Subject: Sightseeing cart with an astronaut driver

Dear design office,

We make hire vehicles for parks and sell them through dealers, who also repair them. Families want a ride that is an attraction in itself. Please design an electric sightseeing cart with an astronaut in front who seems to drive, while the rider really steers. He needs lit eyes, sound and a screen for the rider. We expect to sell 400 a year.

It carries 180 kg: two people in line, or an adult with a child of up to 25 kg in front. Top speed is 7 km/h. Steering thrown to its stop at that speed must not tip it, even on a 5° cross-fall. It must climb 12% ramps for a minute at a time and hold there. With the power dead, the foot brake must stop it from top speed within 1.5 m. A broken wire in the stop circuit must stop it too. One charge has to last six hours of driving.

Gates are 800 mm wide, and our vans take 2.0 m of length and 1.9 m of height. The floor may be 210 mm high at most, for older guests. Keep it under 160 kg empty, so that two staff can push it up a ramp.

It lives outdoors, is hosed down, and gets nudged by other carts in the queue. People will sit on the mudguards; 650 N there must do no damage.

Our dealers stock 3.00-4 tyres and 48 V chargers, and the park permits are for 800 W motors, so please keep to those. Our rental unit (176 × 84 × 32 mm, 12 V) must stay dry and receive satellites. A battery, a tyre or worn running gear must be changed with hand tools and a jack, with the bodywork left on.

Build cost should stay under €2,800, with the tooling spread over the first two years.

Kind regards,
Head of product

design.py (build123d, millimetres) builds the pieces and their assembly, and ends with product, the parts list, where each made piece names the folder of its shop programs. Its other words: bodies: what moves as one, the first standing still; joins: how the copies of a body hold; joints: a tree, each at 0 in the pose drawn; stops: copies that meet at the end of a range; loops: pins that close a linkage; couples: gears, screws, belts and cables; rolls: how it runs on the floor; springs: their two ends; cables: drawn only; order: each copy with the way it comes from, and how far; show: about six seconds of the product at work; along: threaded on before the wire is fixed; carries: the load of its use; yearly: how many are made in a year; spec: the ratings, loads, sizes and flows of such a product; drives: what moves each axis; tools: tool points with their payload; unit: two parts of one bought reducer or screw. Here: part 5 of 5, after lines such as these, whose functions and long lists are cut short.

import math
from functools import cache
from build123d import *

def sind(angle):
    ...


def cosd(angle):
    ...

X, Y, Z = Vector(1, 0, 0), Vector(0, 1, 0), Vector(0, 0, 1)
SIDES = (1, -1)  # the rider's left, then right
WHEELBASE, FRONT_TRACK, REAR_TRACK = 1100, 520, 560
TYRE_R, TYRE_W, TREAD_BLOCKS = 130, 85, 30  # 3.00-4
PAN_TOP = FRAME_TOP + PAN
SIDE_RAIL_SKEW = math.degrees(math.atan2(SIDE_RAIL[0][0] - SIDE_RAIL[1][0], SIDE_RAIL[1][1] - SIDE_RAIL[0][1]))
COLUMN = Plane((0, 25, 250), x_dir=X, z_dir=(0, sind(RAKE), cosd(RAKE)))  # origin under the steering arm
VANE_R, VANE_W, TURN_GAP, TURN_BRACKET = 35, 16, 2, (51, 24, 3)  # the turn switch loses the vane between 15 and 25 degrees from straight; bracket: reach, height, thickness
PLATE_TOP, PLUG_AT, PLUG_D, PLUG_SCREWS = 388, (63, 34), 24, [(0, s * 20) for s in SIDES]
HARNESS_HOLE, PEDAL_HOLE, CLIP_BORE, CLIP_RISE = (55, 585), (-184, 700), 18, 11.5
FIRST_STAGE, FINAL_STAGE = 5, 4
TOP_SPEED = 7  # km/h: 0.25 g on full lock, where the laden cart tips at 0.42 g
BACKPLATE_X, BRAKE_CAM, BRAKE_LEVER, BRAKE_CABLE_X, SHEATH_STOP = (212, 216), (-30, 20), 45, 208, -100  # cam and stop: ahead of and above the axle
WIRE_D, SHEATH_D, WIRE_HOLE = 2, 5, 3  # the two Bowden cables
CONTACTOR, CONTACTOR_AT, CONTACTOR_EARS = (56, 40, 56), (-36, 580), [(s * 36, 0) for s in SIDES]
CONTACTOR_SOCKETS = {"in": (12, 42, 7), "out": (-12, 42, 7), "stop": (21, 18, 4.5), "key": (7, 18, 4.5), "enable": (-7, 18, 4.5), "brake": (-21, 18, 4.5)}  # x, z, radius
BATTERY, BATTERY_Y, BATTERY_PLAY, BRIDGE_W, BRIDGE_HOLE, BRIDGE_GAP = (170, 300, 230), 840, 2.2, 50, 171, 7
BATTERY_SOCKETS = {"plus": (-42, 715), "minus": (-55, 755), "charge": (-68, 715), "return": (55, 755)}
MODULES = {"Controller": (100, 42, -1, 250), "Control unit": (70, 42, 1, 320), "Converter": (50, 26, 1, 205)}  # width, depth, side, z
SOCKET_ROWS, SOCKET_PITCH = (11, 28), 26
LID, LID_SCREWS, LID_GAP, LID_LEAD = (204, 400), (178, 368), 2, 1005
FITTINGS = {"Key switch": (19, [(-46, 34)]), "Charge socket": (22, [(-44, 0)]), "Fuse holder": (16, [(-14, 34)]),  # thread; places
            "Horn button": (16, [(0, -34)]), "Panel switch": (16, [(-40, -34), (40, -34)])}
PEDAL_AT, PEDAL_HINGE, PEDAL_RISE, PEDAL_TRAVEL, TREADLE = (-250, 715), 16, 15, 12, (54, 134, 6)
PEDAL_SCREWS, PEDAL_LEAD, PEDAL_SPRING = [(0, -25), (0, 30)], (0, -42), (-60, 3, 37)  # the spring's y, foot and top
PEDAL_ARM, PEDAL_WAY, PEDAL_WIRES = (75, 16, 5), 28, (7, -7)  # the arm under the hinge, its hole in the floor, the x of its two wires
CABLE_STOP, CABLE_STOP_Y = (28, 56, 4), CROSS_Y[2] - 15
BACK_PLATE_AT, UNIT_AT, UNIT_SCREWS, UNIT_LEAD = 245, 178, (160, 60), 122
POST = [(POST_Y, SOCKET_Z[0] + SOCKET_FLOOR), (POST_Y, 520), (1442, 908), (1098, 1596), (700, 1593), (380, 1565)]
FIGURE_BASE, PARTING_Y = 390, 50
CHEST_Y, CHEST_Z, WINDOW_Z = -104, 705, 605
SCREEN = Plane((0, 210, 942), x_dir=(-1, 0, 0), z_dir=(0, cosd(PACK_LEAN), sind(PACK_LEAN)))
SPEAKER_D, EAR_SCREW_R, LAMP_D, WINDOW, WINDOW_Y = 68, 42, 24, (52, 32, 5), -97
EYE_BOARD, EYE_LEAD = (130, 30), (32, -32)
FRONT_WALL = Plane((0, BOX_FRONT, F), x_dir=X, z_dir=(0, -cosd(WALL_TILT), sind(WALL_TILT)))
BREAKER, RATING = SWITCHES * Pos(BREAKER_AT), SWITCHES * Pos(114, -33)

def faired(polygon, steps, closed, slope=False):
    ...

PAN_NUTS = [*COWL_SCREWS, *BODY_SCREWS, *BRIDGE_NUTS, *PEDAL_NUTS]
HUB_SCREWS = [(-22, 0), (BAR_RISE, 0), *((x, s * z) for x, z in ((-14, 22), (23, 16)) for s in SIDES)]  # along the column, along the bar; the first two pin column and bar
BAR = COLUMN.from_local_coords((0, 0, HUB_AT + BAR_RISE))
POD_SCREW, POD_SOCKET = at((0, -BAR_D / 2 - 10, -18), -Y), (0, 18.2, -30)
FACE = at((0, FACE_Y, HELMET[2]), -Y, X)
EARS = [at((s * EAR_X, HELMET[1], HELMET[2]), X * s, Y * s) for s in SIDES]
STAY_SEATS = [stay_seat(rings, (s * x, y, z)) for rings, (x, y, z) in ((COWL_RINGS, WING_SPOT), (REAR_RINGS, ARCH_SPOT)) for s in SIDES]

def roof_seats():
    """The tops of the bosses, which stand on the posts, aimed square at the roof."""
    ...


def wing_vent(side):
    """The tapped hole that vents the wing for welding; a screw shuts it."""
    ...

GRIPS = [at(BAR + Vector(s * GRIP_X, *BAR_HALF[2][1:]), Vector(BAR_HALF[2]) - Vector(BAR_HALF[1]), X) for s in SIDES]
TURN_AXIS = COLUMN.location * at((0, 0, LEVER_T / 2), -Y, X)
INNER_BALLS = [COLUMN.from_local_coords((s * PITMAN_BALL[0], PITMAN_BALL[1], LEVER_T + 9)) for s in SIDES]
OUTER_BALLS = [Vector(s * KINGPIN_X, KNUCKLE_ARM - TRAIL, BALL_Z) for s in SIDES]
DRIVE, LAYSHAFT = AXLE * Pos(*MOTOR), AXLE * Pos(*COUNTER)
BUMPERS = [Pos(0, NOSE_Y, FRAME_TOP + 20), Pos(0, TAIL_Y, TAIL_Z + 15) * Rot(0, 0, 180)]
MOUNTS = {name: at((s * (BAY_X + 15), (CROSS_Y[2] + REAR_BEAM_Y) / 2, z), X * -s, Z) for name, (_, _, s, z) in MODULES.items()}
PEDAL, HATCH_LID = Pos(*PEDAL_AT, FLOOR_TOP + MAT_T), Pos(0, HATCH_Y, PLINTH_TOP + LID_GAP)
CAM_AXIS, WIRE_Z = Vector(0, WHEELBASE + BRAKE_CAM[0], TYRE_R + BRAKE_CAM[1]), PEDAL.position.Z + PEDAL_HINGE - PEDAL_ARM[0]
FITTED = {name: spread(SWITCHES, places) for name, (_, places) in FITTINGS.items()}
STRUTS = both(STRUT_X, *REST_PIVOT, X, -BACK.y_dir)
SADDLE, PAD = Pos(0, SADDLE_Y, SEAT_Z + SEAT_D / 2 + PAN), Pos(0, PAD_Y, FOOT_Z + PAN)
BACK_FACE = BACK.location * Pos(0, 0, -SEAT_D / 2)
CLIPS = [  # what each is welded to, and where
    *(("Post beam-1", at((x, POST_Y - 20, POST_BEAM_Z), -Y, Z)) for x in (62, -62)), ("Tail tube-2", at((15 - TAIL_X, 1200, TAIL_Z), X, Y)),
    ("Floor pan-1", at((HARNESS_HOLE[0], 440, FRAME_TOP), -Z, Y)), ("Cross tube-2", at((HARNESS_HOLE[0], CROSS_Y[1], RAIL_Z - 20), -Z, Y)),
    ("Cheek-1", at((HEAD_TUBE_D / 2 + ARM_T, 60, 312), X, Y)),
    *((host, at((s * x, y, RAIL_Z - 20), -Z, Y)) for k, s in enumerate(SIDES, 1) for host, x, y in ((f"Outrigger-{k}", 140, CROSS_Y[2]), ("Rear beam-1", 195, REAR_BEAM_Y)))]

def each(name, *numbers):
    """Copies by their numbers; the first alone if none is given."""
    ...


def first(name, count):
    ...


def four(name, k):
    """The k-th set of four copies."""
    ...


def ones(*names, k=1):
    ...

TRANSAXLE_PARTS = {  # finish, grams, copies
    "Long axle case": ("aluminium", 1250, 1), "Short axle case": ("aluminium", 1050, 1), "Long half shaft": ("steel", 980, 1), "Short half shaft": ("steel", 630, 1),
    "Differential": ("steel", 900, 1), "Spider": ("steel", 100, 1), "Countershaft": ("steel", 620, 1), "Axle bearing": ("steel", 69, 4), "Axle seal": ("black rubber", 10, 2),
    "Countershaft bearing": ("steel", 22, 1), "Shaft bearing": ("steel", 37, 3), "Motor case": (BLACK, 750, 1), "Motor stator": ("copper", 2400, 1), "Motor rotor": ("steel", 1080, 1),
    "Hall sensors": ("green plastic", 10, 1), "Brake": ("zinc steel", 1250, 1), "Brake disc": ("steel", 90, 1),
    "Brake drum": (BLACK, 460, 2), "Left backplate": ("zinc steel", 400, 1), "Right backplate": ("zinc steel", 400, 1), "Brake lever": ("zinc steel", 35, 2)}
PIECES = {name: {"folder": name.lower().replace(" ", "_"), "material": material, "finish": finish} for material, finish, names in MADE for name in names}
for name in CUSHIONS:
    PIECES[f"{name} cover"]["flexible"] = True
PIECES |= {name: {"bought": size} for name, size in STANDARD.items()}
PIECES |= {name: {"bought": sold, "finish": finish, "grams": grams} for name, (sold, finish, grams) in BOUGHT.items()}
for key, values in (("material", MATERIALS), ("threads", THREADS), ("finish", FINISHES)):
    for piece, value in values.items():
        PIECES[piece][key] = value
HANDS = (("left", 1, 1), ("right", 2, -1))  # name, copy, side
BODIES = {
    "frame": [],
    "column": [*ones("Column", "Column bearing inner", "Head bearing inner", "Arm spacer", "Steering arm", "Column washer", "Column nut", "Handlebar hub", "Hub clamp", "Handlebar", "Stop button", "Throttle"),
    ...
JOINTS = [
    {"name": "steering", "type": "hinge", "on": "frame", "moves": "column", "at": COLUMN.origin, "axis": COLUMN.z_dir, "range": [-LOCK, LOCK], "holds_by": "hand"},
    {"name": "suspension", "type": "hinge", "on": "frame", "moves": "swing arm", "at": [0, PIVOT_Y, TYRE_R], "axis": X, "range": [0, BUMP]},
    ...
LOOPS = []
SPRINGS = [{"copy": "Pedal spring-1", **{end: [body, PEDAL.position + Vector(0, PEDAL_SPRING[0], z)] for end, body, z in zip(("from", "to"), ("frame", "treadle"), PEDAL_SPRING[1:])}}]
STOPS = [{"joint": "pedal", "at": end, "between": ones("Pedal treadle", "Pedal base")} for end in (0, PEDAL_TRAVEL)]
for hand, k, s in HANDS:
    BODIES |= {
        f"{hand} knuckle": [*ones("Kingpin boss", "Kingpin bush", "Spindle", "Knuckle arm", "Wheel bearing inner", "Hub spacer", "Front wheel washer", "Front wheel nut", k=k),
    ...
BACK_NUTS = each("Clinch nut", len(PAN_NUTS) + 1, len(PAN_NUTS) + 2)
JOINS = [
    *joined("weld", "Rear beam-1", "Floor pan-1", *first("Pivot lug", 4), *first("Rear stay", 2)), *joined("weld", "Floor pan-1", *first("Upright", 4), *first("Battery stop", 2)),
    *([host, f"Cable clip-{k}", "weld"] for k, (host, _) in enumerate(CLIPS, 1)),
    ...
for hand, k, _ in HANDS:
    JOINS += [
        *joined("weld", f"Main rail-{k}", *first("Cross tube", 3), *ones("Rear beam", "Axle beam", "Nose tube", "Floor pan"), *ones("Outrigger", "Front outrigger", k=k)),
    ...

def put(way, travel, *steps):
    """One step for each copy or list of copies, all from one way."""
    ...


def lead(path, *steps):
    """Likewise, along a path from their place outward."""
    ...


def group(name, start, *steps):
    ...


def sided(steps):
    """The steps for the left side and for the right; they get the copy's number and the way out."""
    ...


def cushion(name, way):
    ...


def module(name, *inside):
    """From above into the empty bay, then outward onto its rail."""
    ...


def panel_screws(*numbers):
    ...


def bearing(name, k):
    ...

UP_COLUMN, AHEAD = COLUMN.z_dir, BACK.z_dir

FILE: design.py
WELD_FRAME = [
    {"put": ["Rear beam-1"]}, *put(-Y, 50, first("Main rail", 2)), *put(Z, 60, [*first("Cross tube", 3), *first("Outrigger", 2), *first("Front outrigger", 2), "Axle beam-1", "Nose tube-1"]),
    *put(Z, 60, [*first("Step rail", 2), *first("Rear step rail", 2)]), group("floor", "Floor pan-1", *put(-Z, 30, first("Clinch nut", len(PAN_NUTS)), each("Module nut", 7, 8))),
    *put(Y, 50, first("Pivot lug", 4)), *sided(lambda k, out: put(out, 60, each("End cap", k, k + 2, k + 4), ones("Side rail", "Axle yoke", k=k))),
    *put(Z, 60, [*first("Cheek", 2), *first("Wing stay", 2)]), *put(UP_COLUMN, 160, ones("Head tube", "Switch bracket")),
    *put(Z, 60, "Figure plate-1", "@floor", [*first("Upright", 4), *first("Battery stop", 2), *first("Nose bracket", 2)], first("Top rail", 2), first("Brace", 2), first("Boss", 4)),
    *put(-Z, 60, [*each("Damper lug", 5, 6, 7, 8), *first("Hanger", 2)], "Post beam-1", [*first("Tail hanger", 2), *first("Rear stay", 2)], first("Tail tube", 2)),
    *put(Z, 90, [*first("Nose sleeve", 4), *first("Tail sleeve", 2), *first("Post socket", 2)]), *put(-Y, 80, "Front bracket-1"), *sided(lambda k, out: put(out, 80, f"Side bracket-{k}")),
    *put(Z, 60, [*first("Arch stay", 2), *first("Tail bracket", 2)], first("Stay plate", 4)), *put(-Z, 60, "Cable stop-1"),
    *(step for k, (_, _, side, _) in enumerate(MODULES.values(), 1) for step in
      (group(f"rail {k}", f"Module rail-{k}", *put(X * side, 10, each("Module nut", 2 * k - 1, 2 * k))), *put(X * side, 40, f"@rail {k}"))),
    *(step for k, (_, place) in enumerate(CLIPS, 1) for step in put(Plane(place).z_dir, 20, f"Cable clip-{k}"))]
FIT_FRAME = [
    *put(-Z, 30, ["Grommet-1", "Small grommet-2"]), *put(Y, 20, first("Rail plug", 2), each("Tail plug", 1, 2, 5, 6)),
    *put(-Y, 20, first("Frame plug", 2), each("Tail plug", 3, 4, 7, 8)), *sided(lambda k, out: put(out, 20, f"Rail plug-{k + 2}")),
    *sided(lambda k, out: put(out * sind(SIDE_RAIL_SKEW) - Y * cosd(SIDE_RAIL_SKEW), 20, f"Rail nose-{k}")),
    *sided(lambda k, out: put(STAY_SEATS[k - 1].x_dir * out.X, 20, f"Stay plug-{k}")), *put(Z, 20, [*first("Stay pad", 4), *first("Deck strip", 2)]),
    group("turn switch", "Turn switch-1", *put(-COLUMN.y_dir, 40, "Turn switch nut-2")), *put(-COLUMN.y_dir, 70, "@turn switch"), *lead([COLUMN.y_dir * 14.2, UP_COLUMN * -30, Z * -200], "Turn switch nut-1"),
    *put(Z, 80, "Contactor-1", each("Unit screw", 11, 12)), *module("Converter"), *module("Control unit"), *module("Controller", "Controller board")]
FIT_DRIVE = [
    *(group(f"clamp {k}", f"Axle clamp-{k}", *put(Y, 50, each("Clamp nut", 2 * k - 1, 2 * k))) for k in (1, 2)),
    group("swing arm", "Brace-3", *sided(lambda k, out: put(out, 50, f"Trailing arm-{k}", f"Pivot sleeve-{k}")), *put(Y, 30, first("Axle plate", 2)), *put(Z, 40, first("Damper lug", 4)),
          *sided(lambda k, out: put(out, 50, ones("Pivot bush", "Pivot core", k=k))), *put(-Y, 20, first("Arm plug", 2)),
          *put(Y, 80, [copy for name, (_, _, count) in TRANSAXLE_PARTS.items() for copy in first(name, count)]),
          *lead([Y * 46, Z * -120], "@clamp 1", "@clamp 2"), *put(-Y, 25, first("Clamp bolt", 4))),
    *put(-Z, 260, "@swing arm"), *sided(lambda k, out: put(out, 65, f"Pivot bolt-{k}") + put(-out, 25, f"Pivot nut-{k}")),
    *sided(lambda k, out: put(-Y, 90, ones("Damper body", "Damper rod", "Damper spring", k=k)) + put(out, 60, f"Damper bolt-{k}") + put(-out, 60, f"Damper bolt-{k + 2}")
           + lead([out * -70, Z * 400], f"Damper nut-{k}") + put(out, 20, f"Damper nut-{k + 2}"))]
# The linkage goes onto the bare frame; a dummy pin holds spacer and steering arm until the column pushes it out.
FIT_KNUCKLES = [
    *put(-UP_COLUMN, 22, bearing("Column", 1), "Circlip-1", "Arm spacer-1"), *put(UP_COLUMN, 120, bearing("Head", 1)), *put(COLUMN.y_dir, 60, "Steering arm-1"),
    *sided(lambda k, out: [group(f"knuckle {k}", f"Kingpin boss-{k}", *put(out, 40, f"Spindle-{k}"), *put(Y, 20, f"Knuckle arm-{k}"),
                                 *put(-Z, 30, f"Kingpin bush-{k + 2}"), *put(Z, 130, f"Kingpin bush-{k}", f"Kingpin-{k}")), *put(out, 60, f"@knuckle {k}")]),
    *put(-Z, 160, first("Kingpin bolt", 2)), *put(Z, 30, first("Kingpin nut", 2)), *put(Z, 40, each("Ball washer", 3, 4)), *put(UP_COLUMN, 40, first("Ball washer", 2))]
for _, k, s in HANDS:
    way = (OUTER_BALLS[k - 1] - INNER_BALLS[k - 1]).normalized()
    FIT_KNUCKLES += [group(f"tie rod {k}", f"Tie rod-{k}", *put(-way, 30, f"Tie rod nut-{k}", ones("Rod end", "Rod end ball", k=k)), *put(way, 30, f"Tie rod nut-{k + 2}", ones("Rod end", "Rod end ball", k=k + 2))),
                     *put(Z, 40, f"@tie rod {k}")]
FIT_KNUCKLES += [*put(UP_COLUMN, 200, first("Ball bolt", 2)), *put(Z, 200, each("Ball bolt", 3, 4)), *put(-UP_COLUMN, 100, first("Ball nut", 2)), *put(-Z, 100, each("Ball nut", 3, 4))]
FIT_FRONT = [
    group("figure", "Figure-1", *put(-Z, 30, [*first("Rivet nut", 8), *each("Trim nut", 11, 12)], "Figure plug-1", each("Trim screw", 11, 12)),
          *put(-Y, 40, first("Board nut", 2), first("Board spacer", 2), "Eye board-1", first("Board screw", 2), ones("Chest lamp", "Range sensor")), *put(Y, 320, "Lamp nut-1"),
          group("visor", "Visor-1", *put(Y, 80, ["Visor tape-1", *first("Visor boss", 3)])), *put(-Y, 100, "@visor"), *put(Y, 320, first("Visor screw", 3)),
          *sided(lambda k, out: put(out, 50, each("Trim nut", 3 * k - 2, 3 * k - 1, 3 * k), f"Speaker-{k}", f"Ear ring-{k}", each("Trim screw", 3 * k - 2, 3 * k - 1, 3 * k))),
          *put(SCREEN.z_dir, 40, each("Trim nut", 7, 8, 9, 10), "Screen-1", each("Trim screw", 7, 8, 9, 10))),
    *put(Z, 400, "Cowl-1"), *panel_screws(1, 2, 3, 4, 5),
    *put(Z, 120, "@figure"), *put(-Z, 380, first("Figure bolt", 8))]
FIT_STEERING = [*put(UP_COLUMN, 560, "Column-1"), *put(-UP_COLUMN, 200, "Column washer-1", "Column nut-1")]


def fit_tyre(k, inward):
    return put(inward, 90, f"Tyre-{k}", f"Rim ring-{k}", four("Rim screw", k))


FIT_WHEELS = sided(lambda k, out: [
    group(f"front wheel {k}", f"Front rim-{k}", *put(-out, 40, bearing("Wheel", k)), *put(out, 90, f"Hub spacer-{k}", bearing("Wheel", k + 2)), *fit_tyre(k, -out)),
    group(f"rear wheel {k}", f"Rear rim-{k}", *fit_tyre(k + 2, -out)),
    *put(out, 110, f"@front wheel {k}", f"Front wheel washer-{k}", f"Front wheel nut-{k}", f"Hub cap-{k}", f"@rear wheel {k}", f"Rear wheel washer-{k}", f"Rear wheel nut-{k}", f"Hub cap-{k + 2}")])
FIT_ELECTRICS = [
    group("bridge", "Battery bridge-1", *put(-Z, 260, first("Battery pad", 2), each("Side pad", 3, 4))), group("lid", "Hatch lid-1", *put(-Z, 20, ones("Hatch seal", "Lid grommet"))),
    *put(Z, 340, first("Side pad", 2), "Battery-1", "@bridge", each("Floor screw", 11, 12)), *put(Z, 40, "@lid", four("Trim screw", 6))]
FIT_BODY = [
    group("rear body", "Rear body-1", *put(FRONT_WALL.z_dir, 20, ["Rating plate-1", *each("Trim nut", *range(13, 21))], first("Plate rivet", 2)), *put(Z, 20, four("Trim nut", 6))),
    group("switches", "Switch panel-1", *put(FRONT_WALL.z_dir, 50, [*ones(*FITTINGS, "Breaker"), "Panel switch-2"]), *put(-FRONT_WALL.z_dir, 40, [*ones("Key nut", "Socket nut"), *first("Button nut", 4)])),
    *put(Z, 400, "@rear body"), *panel_screws(6, 7), *lead([FRONT_WALL.z_dir * 80, X * -400], "@switches", each("Trim screw", *range(13, 21))),
    *put(Z, 30, "Mat-1", first("Floor washer", 10), first("Floor screw", 10)), *put(Z, 90, ones("Pedal base", "Pedal treadle", "Pedal spring"), each("Floor screw", 13, 14)),
    *put(UP_COLUMN, 110, "Column boot-1", "Handlebar hub-1"), *put(COLUMN.y_dir, 60, "Handlebar-1", "Hub clamp-1", first("Hub screw", len(HUB_SCREWS))),
    *put(Plane(GRIPS[0]).z_dir, 160, first("Grip", 2), ones("Stop button", "Throttle")), *put(Plane(GRIPS[0] * POD_SCREW).z_dir, 20, first("Pod screw", 2))]
FIT_BUMPERS = [
    *sided(lambda k, out: [group(f"bumper {k}", f"Bumper tube-{k}", *put(Z, 80, [f"Bumper strip-{k}", *each("Bumper elbow", 2 * k - 1, 2 * k)], each("Bumper cap", 2 * k - 1, 2 * k))),
                           *put(Y * -out.X, 60, f"@bumper {k}")]),
    *put(Z, 50, first("Bumper bolt", 4), "Rear sensor-1"), group("hoop", "Hoop-1", *put(-Y, 20, "Lamp tab-1"), *put(-Z, 20, first("Tube insert", 2))), *put(Z, 60, "@hoop"),
    *put(-Z, 45, [*first("Bumper nut", 4), *first("Hoop screw", 2), "Floor screw-15"])]
FIT_SEAT = [
    group("seat", "Seat hoop-1", *put(-Z, 30, ones("Front foot", "Seat foot"), ones("Pad hoop", "Seat tab")), *put(Z, 30, [*ones("Saddle pan", "Pad pan"), *first("Belt lug", 2)]),
          *(step for hand, k, s in HANDS for step in put(X * s, 50, f"Wing-{k}", f"{hand.title()} armrest post-1", ones("Armrest sleeve", "Armrest stop", k=k))
            + put(Plane(STRUTS[k - 1] * wing_vent(s)).z_dir, 20, f"Wing screw-{k}")),
          group("back", "Back plate-1", *put(AHEAD, 20, BACK_NUTS)), *put(-AHEAD, 30, "@back"),
          *put(AHEAD, 20, "Small grommet-1"), *cushion("Saddle", Z), *cushion("Pad", Z), *cushion("Backrest", AHEAD), *put(-Z, 20, first("Cushion screw", 8)),
          *put(-AHEAD, 40, each("Cushion screw", 9, 10), "Rental unit-1"), *put(AHEAD, 20, first("Unit screw", 4)),
          *put(-AHEAD, 60, "Back cover-1", first("Cover washer", 4), [*first("Cover screw", 2), *first("Long cover screw", 2)]),
          *put(Z, 60, first("Friction washer", 4), first("Armrest", 2), first("Armrest pad", 2)), *sided(lambda k, out: put(out, 70, f"Armrest bolt-{k}") + put(-out, 25, f"Armrest nut-{k}"))),
    *lead([Z * 60, Y * -110, X * 900], "@seat"), *put(-Y, 60, first("Seat washer", 2), first("Seat screw", 2)), *put(Z, 30, each("Seat washer", 3, 4), each("Seat screw", 3, 4))]
FIT_ROOF = [
    group("roof", "Roof post-1", *put(-X, 40, first("Crossbar", 2), "Roof post-2"), *put(-Z, 30, first("Post foot", 2)), *put(Z, 40, first("Roof boss", 4)),
          *put((Vector(0, *POST[5]) - Vector(0, *POST[4])).normalized(), 20, first("Post plug", 2)),
          *put(Z, 120, first("Roof washer", 4), "Roof-1", each("Roof washer", 5, 6, 7, 8)),
          *(step for k, seat in enumerate(roof_seats(), 1) for step in put(Plane(seat).z_dir, 30, f"Roof screw-{k}"))),
    *put(Z, 150, "@roof"), *lead([Z * -60, Y * 30, Z * -190], first("Post screw", 2))]


# ---- Cables
def cable(d, *points, finish="black rubber"):
    """Through points on the frame, or (body, point)."""
    return {"d": d, "finish": finish, "through": [list(p) if isinstance(p, tuple) and isinstance(p[0], str) else ["frame", p] for p in points]}


def laid(*corners):
    """The points of a cable that runs from the first of these to the last and rounds those between."""
    return [Vector(p) for p in faired([tuple(p) for p in corners], 3, False)]


def spot(place, *offset):
    return (place * Pos(*offset)).position


def terminal(name, x=0, k=0, out=30):
    """A fitting's back, and the way from it into the gap before the battery."""
    return [spot(BREAKER if name == "Breaker" else FITTED[name][k], x, 0, z) for z in (-29, -29 - out)]


def socket(name, row, k, out=40):
    """The way down into one of a module's sockets; row 0 lies at the rail, and k counts from the front."""
    wide, _, side, _ = MODULES[name]
    return [spot(MOUNTS[name], wide / 2 + 6 + up, side * (k - 2) * SOCKET_PITCH, SOCKET_ROWS[row]) for up in (out, 0)]


def pack(name, out=50):
    """One of the battery's sockets, and the way up from it."""
    return [(*BATTERY_SOCKETS[name], PAN_TOP + BATTERY[2] + 8 + up) for up in (0, out)]


def pole(name, out=30):
    """One of the contactor's sockets, and the way rearward from it."""
    x, z, _ = CONTACTOR_SOCKETS[name]
    return [(CONTACTOR_AT[0] + x, CONTACTOR_AT[1] + CONTACTOR[1] / 2 + 6 + y, PAN_TOP + z) for y in (0, out)]


def in_figure(pin, *corners):
    """From the figure plug, with a loop that lets the plug be drawn out of the sole."""
    x, y = PLUG_AT[0] + pin[0], PLUG_AT[1] + pin[1]
    return laid((x, y, FIGURE_BASE + 14), (x, y, 450), (x - 130, y + pin[1], 450 + 2 * pin[0]), (x - 130, y + pin[1], 520), *corners)


def in_clip(k, aside=0):
    """Three points of a cable where it runs through a clip, against the clip's x."""
    return [spot(CLIPS[k][1], x, 0, CLIP_RISE) + X * aside for x in (22, 0, -22)]


def forward(aside):
    """From the battery bay under the floor to the head tube; three cables lie side by side."""
    x, y = HARNESS_HOLE[0] + aside, HARNESS_HOLE[1]
    return [(x, y, 215), (x, y, 170), (x, y, 117), (x, 525, 117), (x, 485, 158), *in_clip(3, aside), (x, 360, 120), *in_clip(4, aside), (x, 205, 125), (x, 170, 270), (x - 3, 120, 312), *in_clip(5, aside)[:2]]


def second_layer(points, lift):
    """The same way, for a cable that lies on the others."""
    points = [Vector(p) for p in points]
    return [p + X.cross(b - a).normalized() * lift for a, p, b in zip(points[:1] + points, points, points[1:] + points[-1:])]


def up_to_plug(aside):
    """From the last clip in a loop up into the figure plug."""
    return [(PLUG_AT[0] + aside + x, PLUG_AT[1] + y, FIGURE_BASE - z) for x, y, z in ((-12, 2, 77), (-5, -16, 59), (0, -13, 35), (0, 0, 22))]


def to_axle(d, *corners):
    """Its last bend hangs slack and goes with the swing arm."""
    points = laid(*corners)
    return cable(d, *points[:-8], *(("swing arm", p) for p in points[-4:]))


def bowden(k, s):
    """One brake cable: its wire from the pedal's arm to the brake's lever, and its sheath, which runs from the stop round under the floor and back to the adjuster."""
    x, y, z = PEDAL_AT[0] + PEDAL_WIRES[-k], CABLE_STOP_Y - CABLE_STOP[2], CAM_AXIS.Z - BRAKE_LEVER
    ahead, (front, rear) = 560 if s > 0 else 572, (in_clip(2 * k + n)[::-1] for n in (4, 5))
    adjuster, eye = (s * BRAKE_CABLE_X, WHEELBASE + SHEATH_STOP - 12, z), (s * BRAKE_CABLE_X, CAM_AXIS.Y, z)
    across = [(-150, 540, 104), (70, 540, 102)] if s > 0 else []
    way = laid((x, y, WIRE_Z), (x, y - 22, WIRE_Z), (x + 22, ahead, 114), *across, (front[0].X - 22, ahead, 114), *front, *rear, Vector(adjuster) - Y * 45, adjuster)
    sheath = [*way[:-4], *(("swing arm", p) for p in way[-3:])]
    return [cable(WIRE_D, ("treadle", (x, PEDAL_AT[1], WIRE_Z)), *sheath, (f"{HANDS[k - 1][0]} brake lever", eye), finish="steel"), cable(SHEATH_D, *sheath)]


def to_grip(k, s):
    """Up the back of the column and along the underside of the bar; its cable ties are left undrawn"""
    on_column = [*(COLUMN.from_local_coords((s * x, y, z)) for x, y, z in ((4, 19, 410), (4, 20, 455), (12, 27, 505), (34, 32, 536), (52, 24, 560))),
                 *(BAR + Vector(s * x, y, z) for x, y, z in ((82, 18, -17), (112, 49, -20), (146, 98, -21), (162, 127, 14))), spot(GRIPS[k - 1], 0, 19, -120), spot(GRIPS[k - 1] * Pos(POD_SOCKET), 0, 0, -8)]
    return cable(4, *in_figure((s * 3, 7), (s * 30, 70, 530), (s * 28, 160, 550), (s * 8, 195, 584)), *(("column", p) for p in on_column))


# Rails. 48 V 40 A from the pack, through the breaker: contactor and controller (60 A peak to the motor) and, through the 5 A fuse, converter and stop circuit; each has its own return to the pack.
# 12 V 10 A from the converter to the control unit, which fuses and switches it for the loads below. 5 V 0.1 A and 48 V 0.1 A from the controller for its own inputs.
# Stop circuit, 48 V 0.7 A: fuse, key switch, key lead, stop lead, figure plug, left grip lead, the stop button's closed contact, and back to the contactor's plug block.
#   From there it feeds the contactor's coil, the spring brake's coil (brake feed) and the controller's enable input (enable lead, which also takes the coil's return).
#   Button, key or a broken lead thus opens the 48 V feed and drops the spring brake at once, whatever the controller does.
# On the controller:
#   motor and Hall sensors (5 V): power stage and Hall input, motor cable; the brake coil's return (0.5 A) and freewheel switch: brake output and inhibit input, brake lead;
#   throttle (5 V) and reverse switch: their inputs, drive harness, figure plug and right grip lead; pedal (5 V): brake input, pedal lead;
#   turn switch (48 V): speed limit input, turn lead; charge socket's third pin: inhibit input, inhibit lead.
# On the control unit:
#   range sensor, screen, eyes, chest lamp, horn push and speakers: sensor, screen, lamp and button ports and amplifier, figure harness and figure plug;
#   rear sensor: sensor port, tail lead; rental unit: serial port, seat lead; horn button and panel switches (lights, music): button inputs, panel lead.
#   Three of its outputs reach the controller in the control link: the relay, which opens when the hire ends; forward inhibit, from the range sensor alone;
#   and reverse inhibit, from the rear sensor alone. So the cart can always be driven away from what it sees. At rest, a button on the screen lifts both for 5 s.
# The controller is locked at 7 km/h, and half that in reverse; once the turn switch loses its vane, or with that lead broken, it gives 5 km/h.
# The pedal pulls both drum brakes on by cable, with or without power; its sensor also cuts the throttle and adds the motor's braking. The charger ends at 90%, which leaves the pack room for that.
# Inhibits and relay brake with the motor at 1.5 m/s2. The spring brake drops at rest, above 8 km/h, or after 0.2 s if the Hall sensors show no slowing.
CABLES = [
    cable(8, *laid(*pack("plus", 52), (-20, 650, 459), (-4, 645, 380), *terminal("Breaker", 8, out=60)[::-1]), finish="red rubber"),
    cable(8, *laid(*terminal("Breaker", -8, out=75), *pole("in", 55)[::-1]), finish="red rubber"),
    cable(8, *laid(*pole("out", 50), (-85, 660, 280), (-105, 660, 350), (-108, 720, 385), *socket("Controller", 1, 2, 70)), finish="red rubber"),
    cable(8, *laid(*pack("minus", 42), (-116, 790, 452), (-116, 785, 390), *socket("Controller", 1, 3))),
    cable(5, *laid(*terminal("Charge socket", 4), (-72, 650, 300), (-45, 678, 380), (-64, 668, 445), *pack("charge", 40)[::-1])),
    cable(3, *laid(*terminal("Charge socket", -4), (-120, 650, 310), (-118, 705, 345), *socket("Controller", 1, 1))),  # inhibit lead
    cable(3, *laid(*terminal("Fuse holder", out=22), *terminal("Key switch", 3, out=22)[::-1]), finish="red rubber"),
    cable(3, *laid(*terminal("Key switch", -3), (-70, 640, 290), (-36, 644, 235), *pole("key", 36)[::-1]), finish="red rubber"),  # key lead
    cable(4, *laid(*pole("stop"), (20, 640, 235), (52, 612, 250), *second_layer(forward(-2.5), 5.5), *up_to_plug(0))),  # stop lead
    cable(4, *laid(*pole("enable", 55), (-112, 668, 200), (-122, 668, 300), (-124, 668, 345), *socket("Controller", 1, 0))),  # enable lead
    to_axle(4, *pole("brake", 40), (-105, 660, 182), (-105, 720, 180), (-105, 830, 180), (-112, 880, 260), (-116, 900, 400), (-116, 1004, 426), (20, 1006, 428), (64, 1065, 416), (64, 1110, 385),
            *second_layer(in_clip(0, 2.5), -5.5), (66, 1110, 268), spot(DRIVE, -70, 60, 142), spot(DRIVE, -30, 30, 142)),  # brake feed
    cable(3, *laid(*terminal("Breaker", out=22), (-35, 612, 345), *terminal("Fuse holder", 3, out=22)[::-1]), finish="red rubber"),
    cable(4, *laid(*terminal("Fuse holder", -3), (-50, 622, 275), (60, 660, 265), (110, 680, 265), *socket("Converter", 0, 1, 32)), finish="red rubber"),
    cable(4, *laid(*pack("return", 30), (98, 755, 440), (100, 755, 275), *socket("Converter", 0, 2, 32))),
    cable(4, *laid(*socket("Converter", 0, 4, 30)[::-1], (154, 846, 268), (154, 846, 350), (154, 846, 386), *socket("Control unit", 0, 4, 25)), finish="red rubber"),  # 12 V, two cores
    cable(5, *laid(*socket("Control unit", 0, 1, 50)[::-1], (115, 675, 418), (50, 620, 415), (-110, 620, 418), (-125, 690, 410), *socket("Controller", 0, 2, 100))),  # control link
    cable(4, *laid(*terminal("Panel switch", 3, 1), (60, 640, 300), (112, 690, 395), *socket("Control unit", 1, 1, 34))),  # panel lead
    cable(3, *laid(*terminal("Panel switch", -3, 1), *terminal("Horn button", 3)[::-1])),
    cable(3, *laid(*terminal("Horn button", -3), *terminal("Panel switch", 3)[::-1])),
    to_axle(10, *socket("Controller", 1, 4, 70)[::-1], (-104, 850, 385), (-104, 960, 372), (-104, 1022, 362), (0, 1024, 390), (59, 1070, 410), (59, 1115, 385), *in_clip(0, -3), (59, 1095, 262), (70, 1040, 235), spot(DRIVE, -130, 0, 100), spot(DRIVE, -61, 0, 100)),  # motor cable
    to_axle(4, *socket("Controller", 0, 4, 95)[::-1], (-116, 850, 405), (-114, 1010, 420), (20, 1012, 422), (68, 1065, 410), (68, 1115, 385), *in_clip(0, 5.5), (72, 1115, 268), spot(DRIVE, -70, 60, 150), spot(DRIVE, -30, 30, 150)),  # brake lead
    cable(8, *laid(*socket("Control unit", 0, 0, 34)[::-1], (135, 690, 416), (105, 665, 405), (90, 635, 330), (62, 600, 270), *forward(4.5), *up_to_plug(4))),  # figure harness
    cable(5, *laid(*socket("Controller", 0, 1, 85)[::-1], (-115, 655, 395), (-60, 660, 250), (40, 600, 240), *forward(-2.2), *up_to_plug(-4))),  # drive harness
    cable(4, *laid(*socket("Controller", 0, 0, 70)[::-1], (-120, 662, 375), (-100, 665, 235), (30, 595, 228), *forward(-6.9), (47, -50, 310), (40, -96, 312), *(spot(TURN_AXIS, 0, 0, VANE_R + TURN_GAP + z) for z in (98, 50)))),  # turn lead
    cable(4, *laid(*(spot(PEDAL, *PEDAL_LEAD, z) for z in (-14, -50)), *((*PEDAL_HOLE, z) for z in (130, 170, 210)), (-178, 750, 280), (-184, 760, 336), *socket("Controller", 0, 3, 30))),  # pedal lead
    cable(5, *laid(*socket("Control unit", 1, 3, 45)[::-1], (100, 840, 425), (80, 950, 450), *((0, LID_LEAD, z) for z in (440, 470, 484, 497)), (0, 1015, 508), (0, 1035, 508), (0, 1110, 503), (0, 1150, 542),
                   *(spot(BACK_FACE, 0, UNIT_LEAD, z) for z in (30, 8, -4, -16)), spot(BACK_FACE, 0, UNIT_AT - 42, -28))),  # seat lead
    cable(4, *laid(*socket("Control unit", 1, 4, 30)[::-1], (108, 845, 385), (108, 960, 370), (104, 1030, 365), (-40, 1070, 375), (-62, 1115, 380), *in_clip(1), (-90, 1118, 280), (-150, 1140, 270), (-159, 1150, 195), *in_clip(2)[::-1],
                   (-150, 1250, 212), (-90, 1255, 228), (0, 1255, 232), spot(BUMPERS[1], 0, 12, 18))),  # tail lead
    cable(4, *in_figure((0, -8), (0, -30, WINDOW_Z), (0, WINDOW_Y + 22, WINDOW_Z))),
    cable(3, *in_figure((-5, -5), (0, -20, CHEST_Z), (0, CHEST_Y + 26, CHEST_Z))),
    cable(3, *in_figure((5, -5), (20, 20, 780), *(spot(FACE, *EYE_LEAD, z) for z in (-40, -10, 8)), spot(FACE, 10, -20, 12), spot(FACE, 0, -8, 6))),
    cable(5, *in_figure((0, 0), (0, 60, 800), spot(SCREEN.location, 0, 0, -70), spot(SCREEN.location, 0, 0, -24))),
    *(cable(3, *in_figure((s * 8, 1), (s * 30, 50, 800), spot(ear, 0, 0, -90), spot(ear, 0, 0, -34))) for s, ear in zip(SIDES, EARS)),
    *(to_grip(k, s) for _, k, s in HANDS), *(part for _, k, s in HANDS for part in bowden(k, s))]

product = {
    "name": "Astronaut sightseeing cart",
    "yearly": 400,
    "pieces": PIECES,
    "bodies": BODIES,
    "joins": JOINS,
    "joints": JOINTS,
    "loops": LOOPS,
    "stops": STOPS,
    "springs": SPRINGS,
    "couples": [{"follows": "countershaft", "drive": "rear axle", "ratio": -FINAL_STAGE, "between": ["Countershaft-1", "Differential-1"], "unit": True},
                {"follows": "motor", "drive": "countershaft", "ratio": -FIRST_STAGE, "between": ["Motor rotor-1", "Countershaft-1"], "unit": True},
                *({"follows": f"{hand} rear wheel", "drive": "rear axle", "ratio": 1, "between": [f"{shaft} half shaft-1", "Spider-1"], "unit": True}
                  for hand, shaft in (("left", "Long"), ("right", "Short"))),
                *({"follows": f"{hand} brake", "drive": "pedal", "ratio": PEDAL_ARM[0] / BRAKE_LEVER, "cable": True} for hand, _, _ in HANDS)],
    # 1.9 N m rated and 5.7 peak at the motor, times 20 at 88%; the controller is locked at the top speed
    "drives": [{"joint": "rear axle", "by": ["Motor stator-1", "Motor rotor-1"], "rated": 33, "peak": 100, "speed": round(math.degrees(TOP_SPEED / 3.6 * 1000 / TYRE_R)), "brake": True}],
    "rolls": {"along": -Y, "wheels": [[f"{hand} {end} wheel", f"Tyre-{k + more}"] for end, more in (("front", 0), ("rear", 2)) for hand, k, _ in HANDS], "driven_by": "left rear wheel"},
    "tools": [{"on": "Saddle board-1", "at": spot(SADDLE, 0, 0, 115), "payload_kg": 180}],
    "carries": [{"on": ["Saddle board-1"], "newtons": 1500}, {"on": ["Pad board-1"], "newtons": 270}],
    "cables": CABLES,
    # Each weldment is coated before anything is fitted to it
    "order": [*WELD_FRAME, *FIT_FRAME, *FIT_DRIVE, *FIT_KNUCKLES, *FIT_FRONT, *FIT_STEERING, *FIT_BODY, *FIT_BUMPERS, *FIT_ROOF, *FIT_WHEELS, *FIT_ELECTRICS, *FIT_SEAT],
    "show": [{"move": {"left armrest": 90, "right armrest": 90}, "seconds": 0.8}, {"move": {"left armrest": 0, "right armrest": 0, "suspension": 4}, "seconds": 0.8}, {"light": True, "seconds": 0.3},
             {"move": {"rear axle": 240, "suspension": 0}, "seconds": 1.1}, {"move": {"rear axle": 270, "pedal": PEDAL_TRAVEL}, "seconds": 0.4}, {"move": {"steering": 40, "pedal": 0}, "seconds": 0.7},
             {"move": {"steering": -40}, "seconds": 1.1}, {"move": {"steering": 0}, "seconds": 0.6}, {"move": {"rear axle": 0}, "seconds": 1.3}],
    "spec": {"grams": 120000, "volts": 48, "watts": 800},
}
